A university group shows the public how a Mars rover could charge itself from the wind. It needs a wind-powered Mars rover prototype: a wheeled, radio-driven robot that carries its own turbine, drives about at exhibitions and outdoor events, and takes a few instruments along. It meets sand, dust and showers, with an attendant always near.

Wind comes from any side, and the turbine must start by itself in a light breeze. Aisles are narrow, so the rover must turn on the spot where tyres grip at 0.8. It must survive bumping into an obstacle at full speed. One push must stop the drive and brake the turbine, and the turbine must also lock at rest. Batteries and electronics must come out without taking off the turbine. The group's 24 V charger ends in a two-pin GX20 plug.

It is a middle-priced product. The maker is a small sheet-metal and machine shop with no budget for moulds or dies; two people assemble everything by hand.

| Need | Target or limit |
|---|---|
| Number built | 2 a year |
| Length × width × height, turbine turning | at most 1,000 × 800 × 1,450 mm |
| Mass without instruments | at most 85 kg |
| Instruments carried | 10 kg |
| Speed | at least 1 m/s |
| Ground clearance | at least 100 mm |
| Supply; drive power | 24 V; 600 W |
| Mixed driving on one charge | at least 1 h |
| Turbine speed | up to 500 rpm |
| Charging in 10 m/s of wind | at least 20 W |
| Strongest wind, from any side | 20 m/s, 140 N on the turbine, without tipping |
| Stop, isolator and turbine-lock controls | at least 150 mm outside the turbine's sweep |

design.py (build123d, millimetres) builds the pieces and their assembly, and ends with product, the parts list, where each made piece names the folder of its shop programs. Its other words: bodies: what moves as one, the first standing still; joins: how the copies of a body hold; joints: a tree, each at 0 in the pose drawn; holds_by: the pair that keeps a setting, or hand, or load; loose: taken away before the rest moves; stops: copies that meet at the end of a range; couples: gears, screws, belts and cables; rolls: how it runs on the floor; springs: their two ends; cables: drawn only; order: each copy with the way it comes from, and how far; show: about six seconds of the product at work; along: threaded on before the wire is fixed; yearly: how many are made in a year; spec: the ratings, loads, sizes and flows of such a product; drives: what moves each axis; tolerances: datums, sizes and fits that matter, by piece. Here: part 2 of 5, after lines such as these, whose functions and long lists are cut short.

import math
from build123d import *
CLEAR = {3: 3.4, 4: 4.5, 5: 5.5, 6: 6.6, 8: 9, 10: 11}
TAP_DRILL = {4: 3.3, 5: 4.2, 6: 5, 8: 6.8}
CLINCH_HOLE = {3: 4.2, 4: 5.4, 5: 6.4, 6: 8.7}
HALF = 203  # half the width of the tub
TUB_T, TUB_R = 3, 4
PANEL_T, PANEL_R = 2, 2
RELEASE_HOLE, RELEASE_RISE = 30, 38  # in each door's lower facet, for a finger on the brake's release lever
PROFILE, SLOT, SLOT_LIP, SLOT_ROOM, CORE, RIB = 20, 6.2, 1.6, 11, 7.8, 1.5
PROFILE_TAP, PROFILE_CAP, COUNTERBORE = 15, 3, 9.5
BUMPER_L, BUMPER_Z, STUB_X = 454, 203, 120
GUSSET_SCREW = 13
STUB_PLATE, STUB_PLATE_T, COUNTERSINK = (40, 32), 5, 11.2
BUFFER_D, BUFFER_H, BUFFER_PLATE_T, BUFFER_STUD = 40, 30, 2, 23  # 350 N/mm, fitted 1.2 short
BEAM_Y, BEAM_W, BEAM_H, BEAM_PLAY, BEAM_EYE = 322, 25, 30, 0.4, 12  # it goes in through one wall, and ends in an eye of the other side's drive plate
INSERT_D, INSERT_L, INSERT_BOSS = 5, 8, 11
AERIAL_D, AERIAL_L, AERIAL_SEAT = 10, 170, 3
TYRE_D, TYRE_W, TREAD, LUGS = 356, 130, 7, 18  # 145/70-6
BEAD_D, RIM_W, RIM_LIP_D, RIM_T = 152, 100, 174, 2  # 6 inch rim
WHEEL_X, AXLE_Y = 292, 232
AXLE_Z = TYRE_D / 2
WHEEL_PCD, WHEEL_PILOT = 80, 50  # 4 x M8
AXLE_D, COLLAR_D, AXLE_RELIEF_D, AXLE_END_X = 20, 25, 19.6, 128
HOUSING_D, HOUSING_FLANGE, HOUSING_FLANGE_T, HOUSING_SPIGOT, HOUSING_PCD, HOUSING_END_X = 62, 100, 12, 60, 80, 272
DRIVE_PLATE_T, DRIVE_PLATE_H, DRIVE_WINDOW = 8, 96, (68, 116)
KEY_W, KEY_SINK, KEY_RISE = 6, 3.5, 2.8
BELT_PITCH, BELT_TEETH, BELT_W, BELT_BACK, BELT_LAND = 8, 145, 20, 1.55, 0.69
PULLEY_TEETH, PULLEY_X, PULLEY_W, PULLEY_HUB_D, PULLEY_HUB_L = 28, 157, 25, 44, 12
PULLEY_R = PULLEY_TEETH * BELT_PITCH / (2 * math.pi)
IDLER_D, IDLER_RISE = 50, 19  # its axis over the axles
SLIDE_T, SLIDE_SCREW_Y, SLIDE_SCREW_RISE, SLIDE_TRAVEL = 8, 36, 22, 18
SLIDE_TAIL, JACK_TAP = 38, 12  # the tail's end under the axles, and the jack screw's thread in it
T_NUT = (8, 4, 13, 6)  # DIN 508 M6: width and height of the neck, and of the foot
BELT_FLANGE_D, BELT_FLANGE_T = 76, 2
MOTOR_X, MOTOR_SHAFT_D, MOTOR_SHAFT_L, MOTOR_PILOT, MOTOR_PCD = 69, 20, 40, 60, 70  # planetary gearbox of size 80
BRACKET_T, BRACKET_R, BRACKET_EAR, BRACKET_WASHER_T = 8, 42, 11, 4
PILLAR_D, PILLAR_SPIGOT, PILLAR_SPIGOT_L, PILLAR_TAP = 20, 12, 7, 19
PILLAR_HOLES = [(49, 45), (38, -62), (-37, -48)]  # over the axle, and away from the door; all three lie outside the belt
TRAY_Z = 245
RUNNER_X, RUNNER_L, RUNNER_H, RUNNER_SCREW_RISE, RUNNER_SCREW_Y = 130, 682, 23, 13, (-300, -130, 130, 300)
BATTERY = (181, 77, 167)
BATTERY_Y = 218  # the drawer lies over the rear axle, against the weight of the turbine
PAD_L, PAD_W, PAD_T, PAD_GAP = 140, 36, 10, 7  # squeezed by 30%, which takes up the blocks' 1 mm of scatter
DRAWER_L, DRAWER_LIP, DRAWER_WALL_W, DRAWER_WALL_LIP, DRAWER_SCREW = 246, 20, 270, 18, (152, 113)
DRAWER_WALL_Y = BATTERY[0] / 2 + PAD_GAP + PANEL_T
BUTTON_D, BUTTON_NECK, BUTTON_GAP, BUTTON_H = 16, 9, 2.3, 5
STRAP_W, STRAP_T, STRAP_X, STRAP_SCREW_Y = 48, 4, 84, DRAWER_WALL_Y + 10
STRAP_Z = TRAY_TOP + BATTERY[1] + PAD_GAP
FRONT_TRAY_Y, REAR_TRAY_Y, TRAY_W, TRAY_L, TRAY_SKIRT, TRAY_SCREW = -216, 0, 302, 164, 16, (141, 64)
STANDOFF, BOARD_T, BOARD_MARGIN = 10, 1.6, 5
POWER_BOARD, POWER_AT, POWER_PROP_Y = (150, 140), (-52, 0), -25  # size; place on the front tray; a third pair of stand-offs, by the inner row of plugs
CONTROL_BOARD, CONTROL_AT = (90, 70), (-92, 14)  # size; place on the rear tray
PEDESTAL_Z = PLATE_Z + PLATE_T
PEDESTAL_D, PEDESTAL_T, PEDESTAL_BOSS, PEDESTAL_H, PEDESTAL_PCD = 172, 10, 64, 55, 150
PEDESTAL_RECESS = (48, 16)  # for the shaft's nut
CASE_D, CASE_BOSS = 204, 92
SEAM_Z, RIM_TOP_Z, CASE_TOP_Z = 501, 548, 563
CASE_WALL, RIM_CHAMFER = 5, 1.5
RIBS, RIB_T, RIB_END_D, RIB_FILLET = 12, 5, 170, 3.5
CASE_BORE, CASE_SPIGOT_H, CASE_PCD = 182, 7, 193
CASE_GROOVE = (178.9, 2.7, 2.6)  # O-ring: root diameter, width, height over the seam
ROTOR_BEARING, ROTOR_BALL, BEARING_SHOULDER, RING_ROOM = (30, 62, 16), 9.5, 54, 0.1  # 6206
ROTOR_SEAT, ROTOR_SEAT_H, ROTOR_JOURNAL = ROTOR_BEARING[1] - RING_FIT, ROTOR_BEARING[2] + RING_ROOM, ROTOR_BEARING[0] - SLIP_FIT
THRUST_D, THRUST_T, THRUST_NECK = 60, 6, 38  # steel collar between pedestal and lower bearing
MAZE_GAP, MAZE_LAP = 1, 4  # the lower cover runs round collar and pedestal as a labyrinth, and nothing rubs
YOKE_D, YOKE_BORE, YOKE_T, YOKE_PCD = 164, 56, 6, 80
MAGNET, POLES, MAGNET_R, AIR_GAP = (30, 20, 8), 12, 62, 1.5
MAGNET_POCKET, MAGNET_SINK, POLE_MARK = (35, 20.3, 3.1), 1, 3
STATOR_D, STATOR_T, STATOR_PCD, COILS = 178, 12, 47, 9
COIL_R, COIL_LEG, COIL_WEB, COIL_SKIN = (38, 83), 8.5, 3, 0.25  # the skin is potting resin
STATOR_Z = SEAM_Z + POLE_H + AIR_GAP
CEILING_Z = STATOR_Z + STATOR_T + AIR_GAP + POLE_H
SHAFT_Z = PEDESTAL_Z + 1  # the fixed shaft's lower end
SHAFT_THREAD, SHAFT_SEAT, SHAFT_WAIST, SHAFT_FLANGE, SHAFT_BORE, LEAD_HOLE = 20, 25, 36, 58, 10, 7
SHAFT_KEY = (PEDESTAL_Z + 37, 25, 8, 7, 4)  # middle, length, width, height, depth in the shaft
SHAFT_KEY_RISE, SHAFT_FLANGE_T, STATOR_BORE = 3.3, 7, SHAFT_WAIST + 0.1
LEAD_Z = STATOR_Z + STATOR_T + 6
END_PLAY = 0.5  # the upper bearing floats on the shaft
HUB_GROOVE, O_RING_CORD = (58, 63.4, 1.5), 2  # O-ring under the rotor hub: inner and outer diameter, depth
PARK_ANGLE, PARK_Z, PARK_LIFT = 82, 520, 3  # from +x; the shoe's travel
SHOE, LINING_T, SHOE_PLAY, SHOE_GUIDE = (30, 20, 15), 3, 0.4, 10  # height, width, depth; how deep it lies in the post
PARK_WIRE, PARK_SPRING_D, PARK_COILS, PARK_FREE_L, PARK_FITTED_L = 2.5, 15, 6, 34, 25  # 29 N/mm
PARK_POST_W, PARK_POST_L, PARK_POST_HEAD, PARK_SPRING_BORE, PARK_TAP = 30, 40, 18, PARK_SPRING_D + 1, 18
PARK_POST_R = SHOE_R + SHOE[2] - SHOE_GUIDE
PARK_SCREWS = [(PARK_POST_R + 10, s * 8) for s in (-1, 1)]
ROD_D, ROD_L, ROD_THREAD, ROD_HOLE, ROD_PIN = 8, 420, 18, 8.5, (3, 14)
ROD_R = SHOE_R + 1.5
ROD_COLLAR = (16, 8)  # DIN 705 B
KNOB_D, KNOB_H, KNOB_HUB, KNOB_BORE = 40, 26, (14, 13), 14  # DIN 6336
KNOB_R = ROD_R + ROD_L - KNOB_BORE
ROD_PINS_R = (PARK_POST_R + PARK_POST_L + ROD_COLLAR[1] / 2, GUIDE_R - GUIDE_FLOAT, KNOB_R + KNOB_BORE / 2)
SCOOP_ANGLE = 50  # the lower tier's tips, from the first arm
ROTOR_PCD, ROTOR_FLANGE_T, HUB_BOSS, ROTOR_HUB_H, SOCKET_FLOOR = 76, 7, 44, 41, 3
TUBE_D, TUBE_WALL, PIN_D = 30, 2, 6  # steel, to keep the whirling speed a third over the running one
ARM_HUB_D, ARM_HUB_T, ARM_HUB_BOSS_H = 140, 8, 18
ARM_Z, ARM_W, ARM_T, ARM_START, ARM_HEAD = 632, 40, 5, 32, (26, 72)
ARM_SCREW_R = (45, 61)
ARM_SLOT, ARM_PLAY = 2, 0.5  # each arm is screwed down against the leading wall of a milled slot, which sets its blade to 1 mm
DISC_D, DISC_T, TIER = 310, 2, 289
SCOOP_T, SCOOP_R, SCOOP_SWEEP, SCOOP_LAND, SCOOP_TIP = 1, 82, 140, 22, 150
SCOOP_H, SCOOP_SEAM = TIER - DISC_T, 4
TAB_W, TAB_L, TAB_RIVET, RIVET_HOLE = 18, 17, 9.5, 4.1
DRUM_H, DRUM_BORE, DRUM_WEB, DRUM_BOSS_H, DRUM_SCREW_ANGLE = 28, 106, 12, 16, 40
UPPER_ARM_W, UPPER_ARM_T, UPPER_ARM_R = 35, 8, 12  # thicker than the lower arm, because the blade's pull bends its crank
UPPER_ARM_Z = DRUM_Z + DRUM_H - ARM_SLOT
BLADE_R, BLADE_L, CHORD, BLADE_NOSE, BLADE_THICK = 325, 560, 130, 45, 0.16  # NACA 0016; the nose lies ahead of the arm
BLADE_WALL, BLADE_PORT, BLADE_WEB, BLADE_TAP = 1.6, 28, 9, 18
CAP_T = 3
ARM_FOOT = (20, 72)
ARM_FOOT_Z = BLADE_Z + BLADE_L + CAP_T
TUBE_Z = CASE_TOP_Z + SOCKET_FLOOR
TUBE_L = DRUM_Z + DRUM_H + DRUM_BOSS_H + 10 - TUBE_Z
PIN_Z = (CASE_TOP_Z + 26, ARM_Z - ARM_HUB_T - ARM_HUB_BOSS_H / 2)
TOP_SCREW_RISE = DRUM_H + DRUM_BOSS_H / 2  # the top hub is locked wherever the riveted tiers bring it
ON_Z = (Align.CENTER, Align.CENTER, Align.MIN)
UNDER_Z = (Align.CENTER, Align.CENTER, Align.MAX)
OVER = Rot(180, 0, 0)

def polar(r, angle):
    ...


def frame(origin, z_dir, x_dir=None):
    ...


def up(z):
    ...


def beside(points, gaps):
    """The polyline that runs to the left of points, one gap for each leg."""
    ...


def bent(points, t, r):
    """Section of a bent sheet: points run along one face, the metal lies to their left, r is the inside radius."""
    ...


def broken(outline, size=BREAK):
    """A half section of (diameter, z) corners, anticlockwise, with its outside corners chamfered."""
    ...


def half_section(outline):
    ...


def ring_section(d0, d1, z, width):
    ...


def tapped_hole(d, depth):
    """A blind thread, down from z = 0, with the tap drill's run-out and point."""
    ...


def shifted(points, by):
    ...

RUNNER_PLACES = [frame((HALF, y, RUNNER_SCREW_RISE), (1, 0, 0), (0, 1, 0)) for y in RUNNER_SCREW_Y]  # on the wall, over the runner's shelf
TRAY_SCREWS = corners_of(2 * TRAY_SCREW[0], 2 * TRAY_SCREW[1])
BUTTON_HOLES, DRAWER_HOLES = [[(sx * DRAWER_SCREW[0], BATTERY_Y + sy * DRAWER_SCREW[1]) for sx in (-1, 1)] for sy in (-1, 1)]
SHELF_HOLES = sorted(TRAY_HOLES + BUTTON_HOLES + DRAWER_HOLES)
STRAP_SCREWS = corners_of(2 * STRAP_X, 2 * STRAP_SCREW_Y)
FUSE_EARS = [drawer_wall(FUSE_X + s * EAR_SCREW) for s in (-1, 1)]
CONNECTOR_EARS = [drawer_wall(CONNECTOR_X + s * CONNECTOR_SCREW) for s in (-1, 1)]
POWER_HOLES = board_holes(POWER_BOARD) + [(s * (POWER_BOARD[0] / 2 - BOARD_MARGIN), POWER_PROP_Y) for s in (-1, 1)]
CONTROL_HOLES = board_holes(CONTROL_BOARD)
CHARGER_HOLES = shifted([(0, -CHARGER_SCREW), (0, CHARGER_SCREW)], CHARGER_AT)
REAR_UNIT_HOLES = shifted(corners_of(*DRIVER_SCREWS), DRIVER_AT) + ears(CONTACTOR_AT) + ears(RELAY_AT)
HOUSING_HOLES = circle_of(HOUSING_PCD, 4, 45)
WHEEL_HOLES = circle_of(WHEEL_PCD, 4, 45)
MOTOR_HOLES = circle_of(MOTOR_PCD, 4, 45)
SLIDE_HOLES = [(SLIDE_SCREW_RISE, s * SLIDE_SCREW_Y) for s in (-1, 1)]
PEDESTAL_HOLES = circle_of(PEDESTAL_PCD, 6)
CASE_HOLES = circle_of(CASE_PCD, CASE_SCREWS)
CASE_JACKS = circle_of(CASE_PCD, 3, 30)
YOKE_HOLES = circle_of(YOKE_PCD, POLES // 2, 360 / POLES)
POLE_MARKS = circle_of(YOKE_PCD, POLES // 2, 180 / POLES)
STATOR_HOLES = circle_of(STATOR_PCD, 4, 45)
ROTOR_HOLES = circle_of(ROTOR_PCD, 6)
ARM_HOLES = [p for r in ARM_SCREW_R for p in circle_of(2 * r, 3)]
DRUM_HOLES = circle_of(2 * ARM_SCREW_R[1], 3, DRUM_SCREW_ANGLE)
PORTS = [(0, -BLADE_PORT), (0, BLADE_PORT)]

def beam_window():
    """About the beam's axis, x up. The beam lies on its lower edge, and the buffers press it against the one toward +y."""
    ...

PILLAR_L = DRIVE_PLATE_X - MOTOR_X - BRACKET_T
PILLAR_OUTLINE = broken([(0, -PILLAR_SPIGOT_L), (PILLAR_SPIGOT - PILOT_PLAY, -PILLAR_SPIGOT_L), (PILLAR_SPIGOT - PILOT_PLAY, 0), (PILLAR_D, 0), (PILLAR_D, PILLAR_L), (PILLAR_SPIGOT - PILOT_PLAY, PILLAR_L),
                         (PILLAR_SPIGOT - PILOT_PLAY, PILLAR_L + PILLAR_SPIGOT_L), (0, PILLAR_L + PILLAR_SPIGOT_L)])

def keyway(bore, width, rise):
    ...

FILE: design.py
def make_drive_plate():
    """Doubler inside the wall, which locates both axles and the motor's pillars, and holds one end of a bumper's beam; x is up, and the motor is at -y."""
    top, end = DRIVE_PLATE_H / 2, AXLE_Y + DRIVE_PLATE_H / 2
    pillars = shifted(PILLAR_HOLES, (0, -AXLE_Y))
    high, inner, outer = pillars[0][0] + BRACKET_EAR, pillars[0][1] + BRACKET_EAR, pillars[1][1] - BRACKET_EAR
    sill, nose = BUMPER_Z - AXLE_Z - BEAM_H / 2 - BEAM_EYE, -BEAM_Y - BEAM_W / 2 - BEAM_EYE
    with BuildPart() as plate:
        with BuildSketch() as plan:
            Polygon((-top, end), (-top, outer), (sill, nose), (high, nose), (high, inner), (top, inner + high - top), (top, end), align=None)
            fillet(plan.vertices(), BRACKET_EAR)
            with Locations((BUMPER_Z - AXLE_Z, -BEAM_Y)):
                add(beam_window(), mode=Mode.SUBTRACT)
            with Locations((0, -AXLE_Y), (0, AXLE_Y)):
                Circle(HOUSING_SPIGOT / 2, mode=Mode.SUBTRACT)
                with Locations(*HOUSING_HOLES):
                    Circle(CLEAR[8] / 2, mode=Mode.SUBTRACT)
            with Locations((0, -AXLE_Y / 2), (0, AXLE_Y / 2)):
                RectangleRounded(*DRIVE_WINDOW, 20, mode=Mode.SUBTRACT)
            with Locations((IDLER_RISE, 0)):  # the tip of the idler's screw runs here
                SlotCenterToCenter(SLIDE_TRAVEL, 10, mode=Mode.SUBTRACT)
            for holes, d in ((SLIDE_HOLES, CLEAR[6]), (pillars, PILLAR_SPIGOT)):
                with Locations(*holes):
                    Circle(d / 2, mode=Mode.SUBTRACT)
        extrude(amount=DRIVE_PLATE_T)
    return plate.part


def make_idler_slide():
    """A jack screw under the belly draws it down with 150 N and tightens the belt; two screws from outside the wall lock it."""
    with BuildPart() as slide:
        with BuildSketch() as plan:
            with Locations((SLIDE_SCREW_RISE, 0)):
                Rectangle(SLIDE_TRAVEL + 22, 2 * SLIDE_SCREW_Y + 22)
            with Locations((-SLIDE_TAIL, 0)):
                Rectangle(SLIDE_TAIL + SLIDE_SCREW_RISE, 22, align=(Align.MIN, Align.CENTER))
            fillet(plan.vertices(), 4)
            with Locations(*SLIDE_HOLES):
                SlotCenterToCenter(SLIDE_TRAVEL, T_NUT[0] + 0.2, mode=Mode.SUBTRACT)
            with Locations((JACK_TAP - SLIDE_TAIL, 0)):  # room for the jack screw's tip
                RectangleRounded(SLIDE_TRAVEL + 10, 10, 2, align=(Align.MIN, Align.CENTER), mode=Mode.SUBTRACT)
            with Locations((IDLER_RISE, 0)):
                Circle(4, mode=Mode.SUBTRACT)
        extrude(amount=SLIDE_T)
        with Locations(frame((-SLIDE_TAIL, 0, SLIDE_T / 2), (-1, 0, 0))):
            Hole(2.5, JACK_TAP + 1)
    return slide.part


def make_belt_flange():
    """The driven pulley's inner flange is loose, so that the belt slides onto both pulleys from the side."""
    with BuildPart() as ring:
        with BuildSketch():
            Circle(BELT_FLANGE_D / 2)
            Circle(AXLE_D / 2 + 0.1, mode=Mode.SUBTRACT)
            add(keyway(AXLE_D, KEY_W + 0.2, KEY_RISE), mode=Mode.SUBTRACT)
        extrude(amount=BELT_FLANGE_T)
    return ring.part


def make_motor_bracket():
    """A flat plate on three pillars; the gearbox's face is z = 0. The motor comes out with it, 25 inward and then through its door."""
    with BuildPart() as bracket:
        with BuildSketch():
            Circle(BRACKET_R)
            with Locations(*PILLAR_HOLES):
                Circle(BRACKET_EAR)
            make_hull()
            Circle(MOTOR_PILOT / 2, mode=Mode.SUBTRACT)
            for holes, d in ((MOTOR_HOLES, CLEAR[6]), (PILLAR_HOLES, PILLAR_SPIGOT)):
                with Locations(*holes):
                    Circle(d / 2, mode=Mode.SUBTRACT)
        extrude(amount=BRACKET_T)
    return bracket.part


def make_motor_pillar():
    with BuildPart() as pillar:
        revolve(half_section(PILLAR_OUTLINE), Axis.Z)
        with Locations(up(-PILLAR_SPIGOT_L) * OVER, up(PILLAR_L + PILLAR_SPIGOT_L)):
            add(tapped_hole(8, PILLAR_TAP), mode=Mode.SUBTRACT)
    return pillar.part


# ---------------------------------------------------------------- Battery and electronics mounts
def make_runner():
    """An angle along the wall, whose shelf (z = 0) carries both trays and the battery drawer. Its holes suit either wall."""
    wall = HALF - TUB_T
    with BuildPart() as runner:
        with BuildSketch(Plane.XZ):
            add(bent([(RUNNER_X, -PANEL_T), (wall, -PANEL_T), (wall, RUNNER_H)], PANEL_T, PANEL_R))
        extrude(amount=RUNNER_L / 2, both=True)
        with Locations(*sorted({(abs(x), s * y) for x, y in SHELF_HOLES for s in (-1, 1)}), *[place * up(-TUB_T) for place in RUNNER_PLACES]):
            Hole(CLINCH_HOLE[5] / 2, PANEL_T + 1)
    return runner.part


BUTTON_OUTLINE = [(CLEAR[5], 0), (BUTTON_NECK, 0), (BUTTON_NECK, BUTTON_GAP), (BUTTON_D - 2, BUTTON_GAP), (BUTTON_D, BUTTON_GAP + 1), (BUTTON_D, BUTTON_H), (CLEAR[5], BUTTON_H)]


def make_drawer_button():
    with BuildPart() as button:
        revolve(half_section(BUTTON_OUTLINE), Axis.Z)
    return button.part


def make_battery_tray():
    """A drawer for both blocks. Its front ears slide under two buttons; with two screws out and the plug pulled, it comes out of the rear door."""
    side, top = BATTERY[2] + 0.5 + PANEL_T + PANEL_R, STRAP_Z - TRAY_Z - PANEL_T
    root = DRAWER_WALL_Y - 2 * (PANEL_T + PANEL_R)  # where the reliefs beside the walls end
    with BuildPart() as tray:
        with BuildSketch(Plane.XZ):
            add(bent([(-side, DRAWER_LIP), (-side, 0), (side, 0), (side, DRAWER_LIP)], PANEL_T, PANEL_R))
        extrude(amount=DRAWER_L / 2, both=True)
        with Locations(*[(0, s * (root + DRAWER_L / 2)) for s in (-1, 1)]):
            Box(DRAWER_WALL_W + 2 * PANEL_T, DRAWER_L, 3 * PANEL_T, mode=Mode.SUBTRACT)
        with BuildSketch(Plane.YZ):
            add(bent([(root, 0), (DRAWER_WALL_Y, 0), (DRAWER_WALL_Y, top), (DRAWER_WALL_Y + DRAWER_WALL_LIP, top)], PANEL_T, PANEL_R))
            mirror(about=Plane.YZ)
        extrude(amount=DRAWER_WALL_W / 2, both=True)
        with BuildSketch():  # forks with a lead-in
            with Locations(*shifted(BUTTON_HOLES, (0, -BATTERY_Y))):
                r, mouth = BUTTON_NECK / 2 + 0.25, DRAWER_SCREW[1] - DRAWER_L / 2
                Circle(r)
                Polygon((-r, 0), (-r, mouth / 2), (-r - 2, mouth), (r + 2, mouth), (r, mouth / 2), (r, 0), align=None)
        extrude(amount=PANEL_T, mode=Mode.SUBTRACT)
        for places, d in ((shifted(DRAWER_HOLES, (0, -BATTERY_Y)), CLEAR[5] + 0.5), ([(x, y, top + PANEL_T) for x, y in STRAP_SCREWS], CLINCH_HOLE[5]), (FUSE_EARS + CONNECTOR_EARS, CLINCH_HOLE[4])):
            with Locations(*places):
                Hole(d / 2, PANEL_T + 1)
    return tray.part


def make_battery_strap():
    with BuildPart() as strap:
        with BuildSketch():
            RectangleRounded(STRAP_W, 2 * (DRAWER_WALL_Y + DRAWER_WALL_LIP), 4)
            with Locations((0, -STRAP_SCREW_Y), (0, STRAP_SCREW_Y)):
                Circle(CLEAR[5] / 2 + 0.25, mode=Mode.SUBTRACT)
        extrude(amount=STRAP_T)
    return strap.part


def make_battery_pad():
    with BuildPart() as pad:
        with BuildSketch():
            RectangleRounded(PAD_L, PAD_W, 4)
        extrude(amount=PAD_T)
    return pad.part


def electronics_tray(standoffs, units):
    with BuildPart() as tray:
        with BuildSketch(Plane.YZ):
            add(bent([(-TRAY_L / 2, TRAY_SKIRT), (-TRAY_L / 2, 0), (TRAY_L / 2, 0), (TRAY_L / 2, TRAY_SKIRT)], PANEL_T, PANEL_R))
        extrude(amount=TRAY_W / 2, both=True)
        for holes, d in ((TRAY_SCREWS, CLEAR[5] + 1), (standoffs, CLINCH_HOLE[3]), (units, CLINCH_HOLE[4])):
            with Locations(*holes):
                Hole(d / 2, PANEL_T + 1)
    return tray.part


def make_front_tray():
    return electronics_tray(shifted(POWER_HOLES, POWER_AT), CHARGER_HOLES)


def make_rear_tray():
    return electronics_tray(shifted(CONTROL_HOLES, CONTROL_AT), REAR_UNIT_HOLES)


def bare_board(size, holes):
    with BuildPart() as board:
        with BuildSketch():
            Rectangle(*size)
            with Locations(*holes):
                Circle(1.6, mode=Mode.SUBTRACT)
        extrude(amount=BOARD_T)
    return board.part


def make_power_board():
    return bare_board(POWER_BOARD, POWER_HOLES)


def make_control_board():
    return bare_board(CONTROL_BOARD, CONTROL_HOLES)


# ---------------------------------------------------------------- Generator; both covers have the seam at z = 0
PEDESTAL_OUTLINE = broken([(PEDESTAL_RECESS[0], 0), (PEDESTAL_D, 0), (PEDESTAL_D, PEDESTAL_T), (PEDESTAL_BOSS + 6, PEDESTAL_T), (PEDESTAL_BOSS, PEDESTAL_T + 3), (PEDESTAL_BOSS, PEDESTAL_H), (SHAFT_SEAT, PEDESTAL_H),
                           (SHAFT_SEAT, PEDESTAL_RECESS[1]), (PEDESTAL_RECESS[0], PEDESTAL_RECESS[1])])
SEAT_TOP_Z, SEAT_END_Z = PEDESTAL_Z + PEDESTAL_H, PEDESTAL_Z + PEDESTAL_RECESS[1] + 2
LOWER_RING_Z, UPPER_RING_Z = SEAM_Z - ROTOR_SEAT_H, CEILING_Z + RING_ROOM  # undersides of the bearings, both pressed home in their covers
SHOULDER_Z, SHAFT_TOP_Z = LOWER_RING_Z + ROTOR_BEARING[2], UPPER_RING_Z + ROTOR_BEARING[2]
JOURNALS = [(SEAT_TOP_Z + 1, SHOULDER_Z), (UPPER_RING_Z - END_PLAY, SHAFT_TOP_Z)]  # the lower one stops short of the pedestal: the nut clamps bearing and collar
THREAD_RELIEF = (17.6, 4)
SHAFT_OUTLINE = broken([(d, z - SHAFT_Z) for d, z in [
    (SHAFT_BORE, SHAFT_Z), (SHAFT_THREAD - 2, SHAFT_Z), (SHAFT_THREAD, SHAFT_Z + 1), (SHAFT_THREAD, SEAT_END_Z), (SHAFT_SEAT - 0.02, SEAT_END_Z), (SHAFT_SEAT - 0.02, JOURNALS[0][0]), (ROTOR_JOURNAL, JOURNALS[0][0]),
    (ROTOR_JOURNAL, SHOULDER_Z), (SHAFT_WAIST, SHOULDER_Z), (SHAFT_WAIST, STATOR_Z - SHAFT_FLANGE_T), (SHAFT_FLANGE, STATOR_Z - SHAFT_FLANGE_T), (SHAFT_FLANGE, STATOR_Z), (SHAFT_WAIST, STATOR_Z), (SHAFT_WAIST, JOURNALS[1][0]),
    (ROTOR_JOURNAL, JOURNALS[1][0]), (ROTOR_JOURNAL, SHAFT_TOP_Z), (SHAFT_BORE, SHAFT_TOP_Z)]])
THRUST_H = LOWER_RING_Z - SEAT_TOP_Z
THRUST_OUTLINE = broken([(ROTOR_BEARING[0] + 0.05, 0), (THRUST_D, 0), (THRUST_D, THRUST_T), (THRUST_NECK, THRUST_T), (THRUST_NECK, THRUST_H), (ROTOR_BEARING[0] + 0.05, THRUST_H)])
SKIRT_BORE, SKIRT_H, LIP_H = PEDESTAL_BOSS + 2 * MAZE_GAP, SEAM_Z - SEAT_TOP_Z + MAZE_LAP, SEAM_Z - SEAT_TOP_Z - THRUST_T - MAZE_GAP
LOWER_COVER_OUTLINE = broken([(SKIRT_BORE, -SKIRT_H), (SKIRT_BORE + 2 * CASE_WALL, -SKIRT_H), (SKIRT_BORE + 2 * CASE_WALL, -LIP_H), (CASE_BOSS, -LIP_H), (CASE_BOSS, -CASE_WALL - 4), (CASE_BOSS + 8, -CASE_WALL), (CASE_D, -CASE_WALL),
                              (CASE_D, 0), (CASE_BORE - 0.12, 0), (CASE_BORE - 0.12, CASE_SPIGOT_H), (YOKE_D + 0.3, CASE_SPIGOT_H), (YOKE_D + 0.3, 0), (ROTOR_SEAT, 0), (ROTOR_SEAT, -ROTOR_SEAT_H), (BEARING_SHOULDER, -ROTOR_SEAT_H),
                              (BEARING_SHOULDER, -ROTOR_SEAT_H - MAZE_GAP), (THRUST_NECK + MAZE_GAP, -ROTOR_SEAT_H - MAZE_GAP), (THRUST_NECK + MAZE_GAP, -LIP_H), (SKIRT_BORE, -LIP_H)])
UPPER_COVER_OUTLINE = broken([(d, z - SEAM_Z) for d, z in [
    (CASE_BORE, SEAM_Z), (CASE_D, SEAM_Z), (CASE_D, RIM_TOP_Z - RIM_CHAMFER), (CASE_D - 2 * RIM_CHAMFER, RIM_TOP_Z), (RIB_END_D, RIM_TOP_Z), (RIB_END_D, RIM_TOP_Z + 1.5), (CASE_BOSS, CASE_TOP_Z - 4), (CASE_BOSS, CASE_TOP_Z), (BEARING_SHOULDER, CASE_TOP_Z), (BEARING_SHOULDER, SHAFT_TOP_Z),
    (ROTOR_SEAT, SHAFT_TOP_Z), (ROTOR_SEAT, CEILING_Z), (YOKE_D + 0.3, CEILING_Z), (YOKE_D + 0.3, CEILING_Z - YOKE_T), (CASE_BORE, CEILING_Z - YOKE_T)]])
YOKE_TAP, CASE_TAP, ROTOR_TAP = 9, 13, 11


def make_pedestal():
    with BuildPart() as pedestal:
        revolve(half_section(PEDESTAL_OUTLINE), Axis.Z)
        extrude(keyway(SHAFT_SEAT, SHAFT_KEY[2], SHAFT_KEY_RISE), PEDESTAL_H, mode=Mode.SUBTRACT)
        with Locations(*PEDESTAL_HOLES):
            Hole(CLEAR[10] / 2, PEDESTAL_T + 1)
    return pedestal.part


def make_thrust_collar():
    with BuildPart() as collar:
        revolve(half_section(THRUST_OUTLINE), Axis.Z)
    return collar.part


def make_generator_shaft():
    """It stands still and carries the stator. The leads go in at the cross hole and down the bore, which is then stopped with silicone."""
    middle, length, width, _, sink = SHAFT_KEY
    with BuildPart() as shaft:
        revolve(half_section(SHAFT_OUTLINE), Axis.Z)
        revolve(ring_section(THREAD_RELIEF[0], SHAFT_THREAD + 1, SEAT_END_Z - SHAFT_Z - THREAD_RELIEF[1], THREAD_RELIEF[1]), Axis.Z, mode=Mode.SUBTRACT)
        with BuildSketch(Plane.YZ.offset(SHAFT_SEAT / 2 - sink)):
            with Locations((0, middle - SHAFT_Z)):
                SlotOverall(length, width, rotation=90)
        extrude(amount=width, mode=Mode.SUBTRACT)
        with Locations(frame((0, 0, LEAD_Z - SHAFT_Z), (1, 0, 0))):
            Cylinder(LEAD_HOLE / 2, SHAFT_WAIST, align=ON_Z, mode=Mode.SUBTRACT)
        with Locations(*[(x, y, STATOR_Z - SHAFT_Z) for x, y in STATOR_HOLES]):
            Hole(2, SHAFT_FLANGE_T + 1)
    return shaft.part


def make_lower_cover():
    """The magnets pull the halves together with 600 N: three M5 jack screws in its rim let the upper half down, and lift it again."""
    with BuildPart() as cover:
        revolve(half_section(LOWER_COVER_OUTLINE), Axis.Z)
        revolve(ring_section(CASE_GROOVE[0], CASE_BORE + 1, CASE_GROOVE[2], CASE_GROOVE[1]), Axis.Z, mode=Mode.SUBTRACT)
        with Locations(*CASE_HOLES):
            Hole(CLEAR[5] / 2, CASE_WALL + 1)
        with Locations(*CASE_JACKS):
            Hole(2.5, CASE_WALL + 1)
        with Locations(*YOKE_HOLES):
            add(tapped_hole(4, YOKE_TAP), mode=Mode.SUBTRACT)
    return cover.part


def rib_gap():
    """The pocket between two ribs, about the x axis; it is open toward the rim."""
    half = 180 / RIBS
    apex = RIB_T / 2 / math.sin(math.radians(half))
    x, y = polar(RIB_END_D / 2 - apex + 14, half)
    with BuildSketch() as gap:
        Polygon((apex, 0), (apex + x, -y), (apex + x, y), align=None)
        Circle(CASE_BOSS / 2 + 0.5, mode=Mode.SUBTRACT)
        fillet(gap.vertices().group_by(Axis.X)[0], RIB_FILLET)
    return gap.sketch


def make_upper_cover():
    with BuildPart() as cover:
        revolve(half_section(UPPER_COVER_OUTLINE), Axis.Z)
        with BuildSketch(Plane.XY.offset(RIM_TOP_Z - SEAM_Z)):
            with PolarLocations(0, RIBS):
                add(rib_gap())
        extrude(amount=CASE_TOP_Z - RIM_TOP_Z, mode=Mode.SUBTRACT)
        revolve(ring_section(*HUB_GROOVE[:2], CASE_TOP_Z - SEAM_Z - HUB_GROOVE[2], HUB_GROOVE[2]), Axis.Z, mode=Mode.SUBTRACT)
        for holes, place, d, depth in ((CASE_HOLES, OVER, 5, CASE_TAP), (YOKE_HOLES, up(CEILING_Z - SEAM_Z) * OVER, 4, YOKE_TAP), (ROTOR_HOLES, up(CASE_TOP_Z - SEAM_Z), 8, ROTOR_TAP)):
            with Locations(*[Pos(x, y) * place for x, y in holes]):
                add(tapped_hole(d, depth), mode=Mode.SUBTRACT)
    return cover.part


def magnet_pocket():
    with BuildSketch() as pocket:
        with Locations(Rot(0, 0, 180 / POLES) * Pos(MAGNET_R, 0)):
            RectangleRounded(*MAGNET_POCKET)
    return pocket.sketch


def make_yoke():
    """A magnet shows its north pole in each pocket that has a mark. Turned over, the same yoke then faces it with a south pole."""
    with BuildPart() as yoke:
        with BuildSketch():
            Circle(YOKE_D / 2)
            Circle(YOKE_BORE / 2, mode=Mode.SUBTRACT)
            for holes, d in ((YOKE_HOLES, CLEAR[4]), (POLE_MARKS, POLE_MARK)):
                with Locations(*holes):
                    Circle(d / 2, mode=Mode.SUBTRACT)
        extrude(amount=YOKE_T)
        with BuildSketch(Plane.XY.offset(YOKE_T)):
            with PolarLocations(0, POLES):
                add(magnet_pocket())
        extrude(amount=-MAGNET_SINK, mode=Mode.SUBTRACT)
    return yoke.part


def coil_outline(inset=0):
    """A wedge about the x axis that fills one ninth of the stator."""
    half = math.radians(180 / COILS)
    inner, outer = [(r, r * math.tan(half) - (COIL_WEB / 2 + inset) / math.cos(half)) for r in (COIL_R[0] + inset, COIL_R[1] - inset)]
    with BuildSketch() as wedge:
        Polygon((inner[0], -inner[1]), (outer[0], -outer[1]), outer, inner, align=None)
        fillet(wedge.vertices(), 11 - inset)
    return wedge.sketch


def make_stator_carrier():
    with BuildPart() as carrier:
        with BuildSketch():
            Circle(STATOR_D / 2)
            Circle(STATOR_BORE / 2, mode=Mode.SUBTRACT)
            with PolarLocations(0, COILS):
                add(coil_outline(), mode=Mode.SUBTRACT)
            with Locations(*STATOR_HOLES):
                Circle(CLEAR[4] / 2, mode=Mode.SUBTRACT)
        extrude(amount=STATOR_T)
    return carrier.part


# ---------------------------------------------------------------- Parking brake; z runs out along the rod, x points up
PARK_FOOT = PEDESTAL_Z - PARK_Z
PARK_TAPS = [frame((PARK_FOOT, y, r - PARK_POST_R), (-1, 0, 0)) for r, y in PARK_SCREWS]
ROD_OUTLINE = broken([(0, 0), (ROD_D, 0), (ROD_D, ROD_L), (0, ROD_L)], 0.8)


def shoe_slot():
    """Open at the top of the post."""
    with BuildSketch() as slot:
        with Locations((-SHOE[0] / 2 - 6, 0)):
            RectangleRounded(SHOE[0] / 2 + PARK_POST_HEAD + 13, SHOE[1] + SHOE_PLAY, 5.5, align=(Align.MIN, Align.CENTER))
    return slot.sketch

def make_brake_post():
    """It stands on the base plate. Its cheeks take the shoe's drag, and the spring lies in its bore."""
    with BuildPart() as post:
        with BuildSketch(), Locations((PARK_FOOT, 0)):
            Rectangle(PARK_POST_HEAD - PARK_FOOT, PARK_POST_W, align=(Align.MIN, Align.CENTER))
        extrude(amount=PARK_POST_L)
        extrude(shoe_slot(), SHOE_GUIDE, mode=Mode.SUBTRACT)
        Cylinder(PARK_SPRING_BORE / 2, SHOE_GUIDE + PARK_FITTED_L, align=ON_Z, mode=Mode.SUBTRACT)
        Hole(ROD_HOLE / 2, PARK_POST_L)
        with Locations(*PARK_TAPS):
            add(tapped_hole(6, PARK_TAP), mode=Mode.SUBTRACT)
    return post.part


def make_brake_shoe():
    with BuildPart() as shoe:
        Box(*SHOE, align=ON_Z)
        Hole(ROD_D / 2, SHOE[2])
    return shoe.part


def make_brake_lining():
    """Bedded to the rim."""
    with BuildPart() as lining:
        Box(*SHOE[:2], LINING_T + 0.5, align=UNDER_Z)
        with Locations((0, 0, -LINING_T - CASE_D / 2)):
            Cylinder(CASE_D / 2, SHOE[0], rotation=(0, 90, 0), mode=Mode.SUBTRACT)
    return lining.part


def make_brake_spring():
    return sleeve(PARK_SPRING_D - 2 * PARK_WIRE, PARK_SPRING_D, PARK_FITTED_L)


def make_brake_rod():
    """Turned clockwise, it draws the shoe tight against the post. Turned back, it lets the shoe onto the rim and goes slack, so no hand can press harder than the spring."""
    with BuildPart() as rod:
        revolve(half_section(ROD_OUTLINE), Axis.Z)
        with Locations(*pin_places(ROD_PINS_R, ROD_R)):
            Hole(ROD_PIN[0] / 2, ROD_D)
    return rod.part


# ---------------------------------------------------------------- Rotor; x runs out along the first arm
HUB_BORE = TUBE_D + 0.1
ROTOR_HUB_OUTLINE = broken([(0, -2.5), (BEARING_SHOULDER - 0.04, -2.5), (BEARING_SHOULDER - 0.04, 0), (CASE_BOSS, 0), (CASE_BOSS, ROTOR_FLANGE_T), (HUB_BOSS + 6, ROTOR_FLANGE_T), (HUB_BOSS, ROTOR_FLANGE_T + 3), (HUB_BOSS, ROTOR_HUB_H),
                            (HUB_BORE, ROTOR_HUB_H), (HUB_BORE, SOCKET_FLOOR), (0, SOCKET_FLOOR)])
ARM_HUB_OUTLINE = broken([(HUB_BORE, -ARM_HUB_T - ARM_HUB_BOSS_H), (HUB_BOSS, -ARM_HUB_T - ARM_HUB_BOSS_H), (HUB_BOSS, -ARM_HUB_T), (ARM_HUB_D, -ARM_HUB_T), (ARM_HUB_D, ARM_SLOT), (HUB_BORE, ARM_SLOT)])
DRUM_OUTLINE = broken([(DRUM_BORE, 0), (ARM_HUB_D, 0), (ARM_HUB_D, DRUM_H), (HUB_BOSS, DRUM_H), (HUB_BOSS, DRUM_H + DRUM_BOSS_H), (HUB_BORE, DRUM_H + DRUM_BOSS_H), (HUB_BORE, DRUM_H - DRUM_WEB), (DRUM_BORE, DRUM_H - DRUM_WEB)])
ARM_TAP = 14


def pin_places(heights, base):
    return [frame((0, 0, z - base), (1, 0, 0)) for z in heights]


def arm_slot(width):
    with BuildSketch() as slot:
        with Locations((ARM_START - 4, 0)):
            RectangleRounded(ARM_HUB_D / 2 - ARM_START + 10, width + ARM_PLAY, 4, align=(Align.MIN, Align.CENTER))
    return slot.sketch


def make_rotor_hub():
    with BuildPart() as hub:
        revolve(half_section(ROTOR_HUB_OUTLINE), Axis.Z)
        with Locations(*ROTOR_HOLES):
            Hole(CLEAR[8] / 2, ROTOR_FLANGE_T + 1)
        with Locations(*pin_places(PIN_Z[:1], CASE_TOP_Z)):
            Hole(PIN_D / 2, HUB_BOSS)
    return hub.part


def make_arm_hub():
    with BuildPart() as hub:
        revolve(half_section(ARM_HUB_OUTLINE), Axis.Z)
        with BuildSketch(), PolarLocations(0, 3):
            add(arm_slot(ARM_W))
        extrude(amount=ARM_SLOT, mode=Mode.SUBTRACT)
        with Locations(*ARM_HOLES):
            Hole(CLEAR[6] / 2, ARM_HUB_T + 1)
        with Locations(*pin_places(PIN_Z[1:], ARM_Z)):
            Hole(PIN_D / 2, HUB_BOSS)
    return hub.part


def make_top_hub():
    with BuildPart() as hub:
        revolve(half_section(DRUM_OUTLINE), Axis.Z)
        with BuildSketch(Plane.XY.offset(DRUM_H)), PolarLocations(0, 3):
            add(arm_slot(UPPER_ARM_W))
        extrude(amount=-ARM_SLOT, mode=Mode.SUBTRACT)
        with Locations(*[(x, y, DRUM_H - ARM_SLOT) for x, y in ARM_HOLES]):
            add(tapped_hole(6, ARM_TAP), mode=Mode.SUBTRACT)
        with Locations(*DRUM_HOLES):
            Hole(CLEAR[6] / 2, DRUM_H + 1)
        with Locations(frame((0, 0, TOP_SCREW_RISE), (1, 0, 0))):
            Cylinder(3, HUB_BOSS, align=ON_Z, mode=Mode.SUBTRACT)
    return hub.part


def make_rotor_tube():
    with BuildPart() as tube:
        add(sleeve(TUBE_D - 2 * TUBE_WALL, TUBE_D, TUBE_L))
        with Locations(*pin_places(PIN_Z, TUBE_Z)):
            Hole(PIN_D / 2, TUBE_D)
    return tube.part


def scoop_end(side):
    """Where the scoop's flat land ends, at its tip (side 1) or root (-1): y runs back along the land, x is square to it."""
    x, y = polar(SCOOP_R, 90 - SCOOP_SWEEP / 2)
    run, rise = polar(SCOOP_LAND, SCOOP_SWEEP / 2)
    return Location((SCOOP_TIP - (1 - side) * (x + run), 0, 0), 180 - side * (90 - SCOOP_SWEEP / 2))


TAB_PLACES = [scoop_end(1), scoop_end(-1)]  # both tabs point along their +x
RIVET_PLACES = [end * Pos(TAB_RIVET, TAB_W / 2) for end in TAB_PLACES]
TIERS = [[Rot(0, 0, SCOOP_ANGLE - 90 * tier + 180 * k) for k in (0, 1)] for tier in (0, 1)]


def make_scoop():
    """A rolled shell with a flat land at each edge; four tabs fold from the lands onto the discs."""
    tip, root = [(end * Pos(0, SCOOP_LAND)).position for end in TAB_PLACES]
    crown = Vector((tip.X + root.X) / 2, tip.Y - SCOOP_R * (1 - math.cos(math.radians(SCOOP_SWEEP / 2))))
    edge = 0.2  # gap between shell and disc
    with BuildPart() as scoop:
        with BuildSketch(Plane.XY.offset(edge)):
            with BuildLine():
                Line(TAB_PLACES[0].position, tip)
                ThreePointArc(tip, crown, root)
                Line(root, TAB_PLACES[1].position)
            trace(line_width=SCOOP_T)
        extrude(amount=SCOOP_H - 2 * edge, dir=(0, 0, 1))
        with Locations(*[end * up(z) for end in TAB_PLACES for z in (0, SCOOP_H)]):  # bend reliefs
            Box(3 * SCOOP_T, 2 * (TAB_W + 2), 7 * SCOOP_T, mode=Mode.SUBTRACT)
        for end in TAB_PLACES:
            with BuildSketch(Plane(end * Rot(90, 0, 0))):
                add(bent([(TAB_L, SCOOP_H), (-SCOOP_T / 2, SCOOP_H), (-SCOOP_T / 2, 0), (TAB_L, 0)], SCOOP_T, SCOOP_T))
            extrude(amount=TAB_W, dir=Plane(end).y_dir)
        with Locations(*RIVET_PLACES):
            Hole(RIVET_HOLE / 2, SCOOP_H + 1)
    return scoop.part


def make_scoop_seam():
    """A fillet of adhesive sealant between a disc and the back of a scoop, about the axis that the scoop is rolled round."""
    r = SCOOP_R + SCOOP_T / 2
    with BuildPart() as seam:
        with BuildSketch(Plane.XZ.rotated((0, 0, -SCOOP_SWEEP / 2))):
            Polygon((r, 0), (r + SCOOP_SEAM, 0), (r, SCOOP_SEAM), align=None)
        revolve(axis=Axis.Z, revolution_arc=SCOOP_SWEEP)
    return seam.part


def disc(tiers, screws):
    with BuildPart() as plate:
        with BuildSketch():
            Circle(DISC_D / 2)
            Circle(TUBE_D / 2 + 0.2, mode=Mode.SUBTRACT)
            with Locations(*[turn * place for tier in tiers for turn in TIERS[tier] for place in RIVET_PLACES]):
                Circle(RIVET_HOLE / 2, mode=Mode.SUBTRACT)
            for hole in screws:
                with Locations(hole):
                    Circle(CLINCH_HOLE[6] / 2, mode=Mode.SUBTRACT)
        extrude(amount=DISC_T)
    return plate.part


def make_lower_disc():
    return disc([0], ARM_HOLES)


def make_middle_disc():
    return disc([0, 1], [])


def make_top_disc():
    return disc([1], DRUM_HOLES)


def make_lower_arm():
    with BuildPart() as arm:
        with BuildSketch() as plan:
            with Locations((ARM_START, 0)):
                Rectangle(BLADE_R - ARM_START, ARM_W, align=(Align.MIN, Align.CENTER))
            with Locations((BLADE_R, 0)):
                Rectangle(*ARM_HEAD)
            fillet(plan.vertices(), 3)
            with Locations(*[(r, 0) for r in ARM_SCREW_R], *shifted(PORTS, (BLADE_R, 0))):
                Circle(CLEAR[6] / 2, mode=Mode.SUBTRACT)
        extrude(amount=ARM_T)
    return arm.part


def make_upper_arm():
    """It lies on the top hub at z = 0 and turns down into its foot on the blade."""
    leg = BLADE_R - UPPER_ARM_T / 2
    with BuildPart() as arm:
        with BuildSketch(Plane.XZ):
            add(bent([(ARM_START, 0), (leg, 0), (leg, ARM_FOOT_Z + ARM_T / 2 - UPPER_ARM_Z)], UPPER_ARM_T, UPPER_ARM_R))
        extrude(amount=UPPER_ARM_W / 2, both=True)
        with Locations(*[(r, 0) for r in ARM_SCREW_R]):
            Hole(CLEAR[6] / 2, UPPER_ARM_T + 1)
    return arm.part


def make_arm_foot():
    with BuildPart() as foot:
        with BuildSketch():
            RectangleRounded(*ARM_FOOT, 4)
            Rectangle(UPPER_ARM_T + 0.4, UPPER_ARM_W + 0.4, mode=Mode.SUBTRACT)
            with Locations(*PORTS):
                Circle(CLEAR[6] / 2, mode=Mode.SUBTRACT)
        extrude(amount=ARM_T)
    return foot.part


def foil_half(s):
    """Half the thickness of the symmetric NACA section at the share s of its chord, with a blunt trailing edge."""
    return 5 * BLADE_THICK * CHORD * (0.2969 * math.sqrt(s) - 0.126 * s - 0.3516 * s**2 + 0.2843 * s**3 - 0.1015 * s**4) + 0.6 * s


def foil(inset=0, tail=1):
    """The blade's outline, nose toward -y; inset gives the inside of its skin."""
    side = [(foil_half(s), s * CHORD - BLADE_NOSE) for s in (tail * (k / 12) ** 2 for k in range(13))]
    line = [(-x, y) for x, y in side[:0:-1]] + side
    with BuildSketch() as outline:
        with BuildLine():
            skin = Spline(*beside(line, [inset] * len(line)))
            Line(skin @ 1, skin @ 0)
        make_face()
    return outline.sketch


def blade_section():
    with BuildSketch() as section:
        add(foil())
        with BuildSketch(mode=Mode.SUBTRACT) as cells:  # three cells, parted by the webs that carry the screw ports
            add(foil(BLADE_WALL, 0.86))
            with Locations(*PORTS):
                Rectangle(CHORD, BLADE_WEB, mode=Mode.SUBTRACT)
            fillet(cells.vertices(), 1)
        with Locations(*PORTS):
            Circle(TAP_DRILL[6] / 2, mode=Mode.SUBTRACT)
    return section.sketch


def make_blade():
    """Cut from aerofoil section that is sold by the metre for small turbines. The three are matched to 5 g; washers under their top screws trim the rotor's balance."""
    with BuildPart() as blade:
        extrude(blade_section(), BLADE_L, dir=(0, 0, 1))
        with Locations(*[(x, y, z) for x, y in PORTS for z in (0, BLADE_L)]):
            Hole(3, BLADE_TAP)
    return blade.part


def make_blade_cap():
    with BuildPart() as cap:
        with BuildSketch():
            add(foil())
            with Locations(*PORTS):
                Circle(CLEAR[6] / 2, mode=Mode.SUBTRACT)
        extrude(amount=CAP_T)
    return cap.part


# ---------------------------------------------------------------- Standard parts
def sleeve(bore, d, length):
    with BuildPart() as part:
        with BuildSketch():
            Circle(d / 2)
            Circle(bore / 2, mode=Mode.SUBTRACT)
        extrude(amount=length)
    return part.part


def hexagon(across, z):
    with BuildSketch(Plane.XY.offset(z)) as section:
        RegularPolygon(across / 2, 6, major_radius=False)
    return section.sketch


def shank(d, length):
    return [(0, -length), (0.8 * d, -length), (d, 0.1 * d - length), (d, 0)]


def make_cap_screw(d, length):  # ISO 4762
    head, key = {4: (7, 3), 5: (8.5, 4), 6: (10, 5), 8: (13, 6), 10: (16, 8)}[d]
    with BuildPart() as screw:
        revolve(half_section(shank(d, length) + [(head, 0), (head, 0.9 * d), (head - 0.2 * d, d), (0, d)]), Axis.Z)
        extrude(hexagon(key, d), -0.55 * d, mode=Mode.SUBTRACT)
    return screw.part


def make_button_screw(d, length):  # ISO 7380
    head, high, key = {3: (5.7, 1.65, 2), 4: (7.6, 2.2, 2.5), 5: (9.5, 2.75, 3), 6: (10.5, 3.3, 4), 8: (14, 4.4, 5)}[d]
    with BuildPart() as screw:
        with BuildSketch(Plane.XZ):
            with BuildLine():
                Polyline((0.65 * key, high), (0, high), *[(x / 2, z) for x, z in shank(d, length)], (head / 2, 0), (head / 2, 0.15 * high))
                RadiusArc((head / 2, 0.15 * high), (0.65 * key, high), -0.6 * head)
            make_face()
        revolve(axis=Axis.Z)
        extrude(hexagon(key, high), -0.6 * high, mode=Mode.SUBTRACT)
    return screw.part


def make_countersunk_screw(length):  # ISO 10642, M5
    with BuildPart() as screw:
        revolve(half_section(shank(5, length)[:-1] + [(5, (5 - COUNTERSINK) / 2), (COUNTERSINK, 0), (0, 0)]), Axis.Z)
        extrude(hexagon(3, 0), -2.2, mode=Mode.SUBTRACT)
    return screw.part


def make_set_screw(d, length):  # ISO 4026
    with BuildPart() as screw:
        revolve(half_section(shank(d, length) + [(0, 0)]), Axis.Z)
        extrude(hexagon(d / 2, 0), -0.6 * d, mode=Mode.SUBTRACT)
    return screw.part


def make_nut(d, across, high, collar=0):
    with BuildPart() as nut:
        extrude(hexagon(across, 0), high)
        if collar:  # holds the nylon insert
            Cylinder(0.46 * across, high + collar, align=ON_Z)
        Hole(d / 2, high + collar + 1)
    return nut.part


def make_clinch_nut(d):
    body, high = {4: (7.9, 2), 5: (8.7, 2), 6: (11, 4)}[d]
    with BuildPart() as nut:
        revolve(half_section([(d, -0.9), (CLINCH_HOLE[d], -0.9), (CLINCH_HOLE[d], 0), (body, 0), (body, high), (d, high)]), Axis.Z)
    return nut.part


def make_insert():
    with BuildPart() as insert:
        revolve(ring_section(4, INSERT_D, -INSERT_L, INSERT_L), Axis.Z)
    return insert.part


def make_hammer_nut():
    """Drawn turned: the groove runs along x, and the shoulders at z = 0 bear under its lips."""
    with BuildPart() as nut:
        with BuildSketch(Plane.YZ):
            Polygon((-5, 0), (-5, -2.1), (-4, -3.1), (4, -3.1), (5, -2.1), (5, 0), (2.9, 0), (2.9, 1.3), (-2.9, 1.3), (-2.9, 0), align=None)
        extrude(amount=2.9, both=True)
        Hole(2.5, 4)
    return nut.part


def make_t_nut():
    """Its neck runs along x in a slot, and its shoulders bear at z = 0."""
    neck, rise, foot, depth = T_NUT
    with BuildPart() as nut:
        Box(foot, neck - 0.3, rise, align=ON_Z)
        Box(foot, foot, depth, align=UNDER_Z)
        Hole(3, depth + 1)
    return nut.part


def make_flush_stud(d, length):
    with BuildPart() as stud:
        Cylinder(d / 2, length, align=ON_Z)
        chamfer(stud.edges().group_by(Axis.Z)[-1], 0.1 * d)
    return stud.part


def make_rivet():
    """Drawn as set in a disc and a tab, with the stump of its mandrel."""
    grip = DISC_T + SCOOP_T
    with BuildPart() as rivet:
        revolve(half_section([(0, -grip - 5.4), (3.6, -grip - 5), (4.3, -grip - 4), (5.8, -grip - 1.6), (5, -grip), (4, -grip), (4, 0), (8.4, 0), (8.4, 0.6), (5.4, 1.4), (2.45, 1.7), (2.45, 0.5), (0, 0.5)]), Axis.Z)
    return rivet.part


def make_key(width, high, length):  # DIN 6885 A
    with BuildPart() as key:
        with BuildSketch():
            SlotOverall(length, width)
        extrude(amount=high)
    return key.part


def make_spring_pin(d, length):  # ISO 8752
    end, lead = length / 2, 0.2 * d
    with BuildPart() as pin:
        revolve(half_section([(0.6 * d, -end), (0.85 * d, -end), (d, lead - end), (d, end - lead), (0.85 * d, end), (0.6 * d, end)]), Axis.Z)
        Box(0.12 * d, d, length, align=(Align.CENTER, Align.MAX, Align.CENTER), mode=Mode.SUBTRACT)
    return pin.part


def make_inner_ring(bore, d, width):
    with BuildPart() as ring:
        revolve(half_section(broken([(bore, 0), (bore + 8.6, 0), (bore + 8.6, width), (bore, width)], 0.3)), Axis.Z)
    return ring.part


def make_outer_ring(bore, d, width):
    seal = d - (d - bore) / 4  # the seals lie 0.3 under the faces
    with BuildPart() as ring:
        revolve(half_section([(bore + 8.7, 0.3), (seal, 0.3), (seal, 0), (d - 1, 0), (d, 0.5), (d, width - 0.5), (d - 1, width), (seal, width), (seal, width - 0.3), (bore + 8.7, width - 0.3)]), Axis.Z)
    return ring.part


def make_rotor_inner_ring():
    bore, d, width = ROTOR_BEARING
    with BuildPart() as ring:
        add(make_inner_ring(*ROTOR_BEARING))
        with Locations((0, 0, width / 2)):  # raceway
            Torus((bore + d) / 4, ROTOR_BALL / 2 + 0.03, mode=Mode.SUBTRACT)
    return ring.part


def make_rotor_outer_ring():
    bore, d, width = ROTOR_BEARING
    with BuildPart() as ring:
        add(make_outer_ring(*ROTOR_BEARING))
        with Locations((0, 0, width / 2)):  # the row of balls
            Torus((bore + d) / 4, ROTOR_BALL / 2)
    return ring.part


def make_shaft_seal(bore, d, width):
    """The air side is z = 0; a dust lip and the sprung main lip touch the shaft."""
    shares = [(0.93, 0), (1, 0.1), (1, 0.9), (0.93, 1), (0.72, 1), (0.72, 0.28), (0.28, 0.28), (0.34, 0.9), (0.2, 0.95), (0, 0.72), (0.18, 0.25), (0, 0.1), (0, 0.04), (0.2, 0)]
    with BuildPart() as seal:
        revolve(half_section([(bore + a * (d - bore), b * width) for a, b in shares]), Axis.Z)
    return seal.part


def make_circlip(groove, t, wide, lug, gap):
    """wide and lug are positive for a ring on a shaft (DIN 471) and negative for one in a bore (DIN 472)."""
    r = groove / 2
    eyes = [polar(r + 0.55 * lug, s * math.degrees(math.asin((gap / 2 + 2) / (r + 0.55 * lug)))) for s in (-1, 1)]
    with BuildPart() as ring:
        with BuildSketch():
            Circle(max(r, r + wide))
            Circle(min(r, r + wide), mode=Mode.SUBTRACT)
            with Locations(*eyes):
                Circle(0.43 * abs(lug))
                Circle(0.2 * abs(lug), mode=Mode.SUBTRACT)
            Rectangle(groove, gap, align=(Align.MIN, Align.CENTER), mode=Mode.SUBTRACT)
        extrude(amount=t)
    return ring.part


def make_o_ring(bore):
    with BuildPart() as ring:
        Torus((bore + O_RING_CORD) / 2, O_RING_CORD / 2)
    return ring.part


def make_profile_cap():
    with BuildPart() as cap:
        with BuildSketch():
            RectangleRounded(PROFILE, PROFILE, 1.5)
        extrude(amount=PROFILE_CAP)
        chamfer(cap.edges().group_by(Axis.Z)[-1], 0.8)
        extrude(crush_ribs(3.2, TAP_DRILL[5], 6), 5, dir=(0, 0, -1))
    return cap.part


def make_corner_bracket():
    """Die-cast, in the corner between the planes x = 0 and y = 0."""
    with BuildPart() as bracket:
        with BuildSketch():
            Polygon((0, 0), (PROFILE, 0), (PROFILE, 3), (3, PROFILE), (0, PROFILE), align=None)
        extrude(amount=8.5, both=True)
        with Locations((3, 3)):
            Box(PROFILE, PROFILE, 12, align=(Align.MIN, Align.MIN, Align.CENTER), mode=Mode.SUBTRACT)
        with Locations(*GUSSET_FACES):
            Hole(CLEAR[5] / 2, 4)
    return bracket.part


GUSSET_FACES = [frame((GUSSET_SCREW, 0, 0), (0, 1, 0), (1, 0, 0)), frame((0, GUSSET_SCREW, 0), (1, 0, 0), (0, 1, 0))]


def crush_ribs(core, bore, count):
    """Section of a moulded plug whose ribs squash in a raw bore."""
    with BuildSketch() as plug:
        Circle(core / 2)
        with PolarLocations(0, count):
            Rectangle(bore, 0.8, align=(Align.MIN, Align.CENTER))
        Circle(bore / 2 + 0.04, mode=Mode.INTERSECT)
    return plug.sketch


def make_tube_plug(d, wall):
    bore = d - 2 * wall
    with BuildPart() as plug:
        Cylinder(d / 2, 4, align=ON_Z)
        fillet(plug.edges().group_by(Axis.Z)[-1], 1.6)
        extrude(crush_ribs(bore - 2.4, bore, 12), 13, dir=(0, 0, -1))
        Cylinder(bore / 2 - 2.8, 13, align=UNDER_Z, mode=Mode.SUBTRACT)
    return plug.part


def make_aerial():
    with BuildPart() as aerial:
        revolve(half_section([(0, 0), (AERIAL_D, 0), (AERIAL_D, 50), (6, 70), (6, AERIAL_L), (0, AERIAL_L)]), Axis.Z)
    return aerial.part


def make_gland():
    with BuildPart() as gland:
        revolve(half_section([(8, -8), (16, -8), (16, 0), (15.2, 0), (15.2, 5.5), (21, 6), (21, 19), (15, 25), (8, 25)]), Axis.Z)
        with BuildSketch():
            RegularPolygon(9.5, 6, major_radius=False)
            Circle(6, mode=Mode.SUBTRACT)
        extrude(amount=3.5)
    return gland.part


def make_sealed_plug():
    """Six fingers hold it in the door, and it takes a blade to lift it."""
    hole, barb = RELEASE_HOLE, -PANEL_T
    with BuildPart() as plug:
        revolve(half_section([(0, 0), (hole - 2.7, 0), (hole - 2.7, -9), (hole - 1, -9), (hole + 1.2, barb - 0.6), (hole, barb), (hole, 0), (hole + 6, 0), (hole + 6, 1), (hole + 4, 2), (0, 2)]), Axis.Z)
        with PolarLocations(hole / 2, 6):
            Box(4, 4, 9, align=UNDER_Z, mode=Mode.SUBTRACT)
    return plug.part


def make_vent():
    with BuildPart() as vent:
        revolve(half_section([(6, -10), (12, -10), (12, 0), (16, 0), (16, 7), (14, 8), (0, 8), (0, 5), (6, 5)]), Axis.Z)
        with BuildSketch():
            RegularPolygon(8.5, 6, major_radius=False)
            Circle(6, mode=Mode.SUBTRACT)
        extrude(amount=3)
    return vent.part


def make_rod_collar():
    with BuildPart() as collar:
        revolve(half_section(broken([(ROD_D, 0), (ROD_COLLAR[0], 0), ROD_COLLAR, (ROD_D, ROD_COLLAR[1])])), Axis.Z)
        with Locations(*pin_places([ROD_COLLAR[1] / 2], 0)):
            Hole(ROD_PIN[0] / 2, ROD_COLLAR[0])
    return collar.part


def make_star_knob():
    with BuildPart() as knob:
        with BuildSketch(Plane.XY.offset(KNOB_HUB[1])) as star:
            Circle(KNOB_D / 2)
            with PolarLocations(0.56 * KNOB_D, 7):
                Circle(0.15 * KNOB_D, mode=Mode.SUBTRACT)
            fillet(star.vertices(), 0.06 * KNOB_D)
        extrude(amount=KNOB_H - KNOB_HUB[1])
        fillet(knob.edges().group_by(Axis.Z)[-1], 2)
        Cylinder(KNOB_HUB[0] / 2, KNOB_HUB[1], align=ON_Z)
        Hole(ROD_D / 2, KNOB_BORE)
        with Locations(*pin_places(ROD_PINS_R[2:], KNOB_R)):
            Hole(ROD_PIN[0] / 2, KNOB_HUB[0])
    return knob.part


def make_buffer_stud():
    with BuildPart() as stud:
        revolve(half_section(shank(8, BUFFER_STUD) + [(BUFFER_D - 0.6, 0), (BUFFER_D - 0.6, BUFFER_PLATE_T), (0, BUFFER_PLATE_T)]), Axis.Z)
    return stud.part


def make_buffer():
    """Drawn at its free height."""
    with BuildPart() as rubber:
        with Locations((0, 0, BUFFER_H)):
            Cylinder(BUFFER_D / 2, BUFFER_H - BUFFER_PLATE_T, align=UNDER_Z)
        fillet(rubber.edges().group_by(Axis.Z)[-1], 2)
    return rubber.part


# ---------------------------------------------------------------- Bought units
def tyre_section(crown):
    """The casing out to the crown radius, with its beads on the rim."""
    lip = RIM_LIP_D / 2 + 0.5
    side = [(lip, RIM_W / 2), (104, TYRE_W / 2 - 4), (128, TYRE_W / 2), (crown - 24, TYRE_W / 2 - 6), (crown - 7, TYRE_W / 2 - 28)]
    with BuildSketch(Plane.XZ) as section:
        with BuildLine():
            Spline(*[(r, -z) for r, z in side], (crown, 0), *side[::-1])
            Polyline(side[0], (BEAD_D / 2, RIM_W / 2), (BEAD_D / 2, -RIM_W / 2), (lip, -RIM_W / 2))
        make_face()
    return section.sketch


def make_tyre():
    """Chevron tread: two rows of swept lugs, half a pitch apart."""
    r, w = TYRE_D / 2, TYRE_W / 2
    with BuildPart() as lug:
        with BuildSketch(Plane.XZ):
            with BuildLine():
                Spline((r - 1, -14), (r, 0), (r - 6, w - 28), (r - 21, w - 7), (r - 40, w - 0.5))
                Polyline((r - 40, w - 0.5), (r - 42, w - 4), (r - 26, w - 13), (r - 15, w - 30), (r - 11, -14), (r - 1, -14))
            make_face()
        revolve(axis=Axis.Z, revolution_arc=50)
        with BuildSketch(Plane.YZ):
            with BuildLine():
                ThreePointArc((6, -3), (42, 28), (64, w + 2))
                Line((64, w + 2), (102, w + 2))
                ThreePointArc((102, w + 2), (74, 24), (30, -5))
                Line((30, -5), (6, -3))
            make_face()
        extrude(amount=TYRE_D, mode=Mode.INTERSECT)
    with BuildPart() as tyre:
        revolve(tyre_section(r - TREAD), Axis.Z)
        with PolarLocations(0, LUGS):
            add(lug.part)
        with PolarLocations(0, LUGS, start_angle=180 / LUGS):
            add(lug.part.mirror(Plane.XY))
        with BuildSketch(Plane.XZ):  # the air
            with BuildLine():
                side = [(BEAD_D / 2 - 1, RIM_W / 2 - 10), (106, w - 10), (128, w - 5), (r - 34, w - 12), (r - 19, w - 31)]
                inside = Spline(*[(x, -z) for x, z in side], (r - TREAD - 6, 0), *side[::-1])
                Line(inside @ 1, inside @ 0)
            make_face()
        revolve(axis=Axis.Z, mode=Mode.SUBTRACT)
    return tyre.part


def make_rim():
    """Two pressed halves back to back, with the valve."""
    half = [(WHEEL_PILOT / 2, 0), (55, 0), (62, 14), (BEAD_D / 2, 26), (BEAD_D / 2, RIM_W / 2), (RIM_LIP_D / 2, RIM_W / 2), (RIM_LIP_D / 2 + 3, RIM_W / 2 + 6)]
    inside = beside(half, [RIM_T] + [1.5] * 5)
    with BuildPart() as rim:
        with BuildSketch(Plane.XZ):
            Polygon(*half, *inside[::-1], align=None)
        revolve(axis=Axis.Z)
        mirror(about=Plane.XY)
        with Locations(Location((67, 0, 19), (0, -35, 0))):
            Cylinder(4, 26, align=ON_Z)
        with Locations(*WHEEL_HOLES):
            Hole(CLEAR[8] / 2, RIM_T + 1)
    return rim.part


def make_pulley():
    r = PULLEY_R - BELT_LAND
    with BuildPart() as pulley:
        with BuildSketch():
            Circle(r)
            with PolarLocations(r, PULLEY_TEETH):
                Polygon((-3.5, -1.5), (0.4, -3.3), (0.4, 3.3), (-3.5, 1.5), align=None, mode=Mode.SUBTRACT)
        extrude(amount=PULLEY_W)
        with Locations((0, 0, PULLEY_W - 1.5)):
            Cylinder(r + 3, 1.5, align=ON_Z)
        Cylinder(PULLEY_HUB_D / 2, PULLEY_W + PULLEY_HUB_L, align=ON_Z)
        Hole(AXLE_D / 2, 2 * PULLEY_W)
        extrude(keyway(AXLE_D, KEY_W, KEY_RISE), 2 * PULLEY_W, mode=Mode.SUBTRACT)
        with Locations(frame((0, 0, PULLEY_SCREW), (1, 0, 0))):
            Cylinder(2.5, PULLEY_HUB_D, align=ON_Z, mode=Mode.SUBTRACT)
    return pulley.part


PULLEY_SCREW = PULLEY_W + 4
IDLER_R = IDLER_D / 2 + BELT_BACK
BELT_DIP = math.asin((PULLEY_R + IDLER_R) / math.hypot(AXLE_Y, IDLER_RISE)) - math.atan2(IDLER_RISE, AXLE_Y)  # slope of the upper run
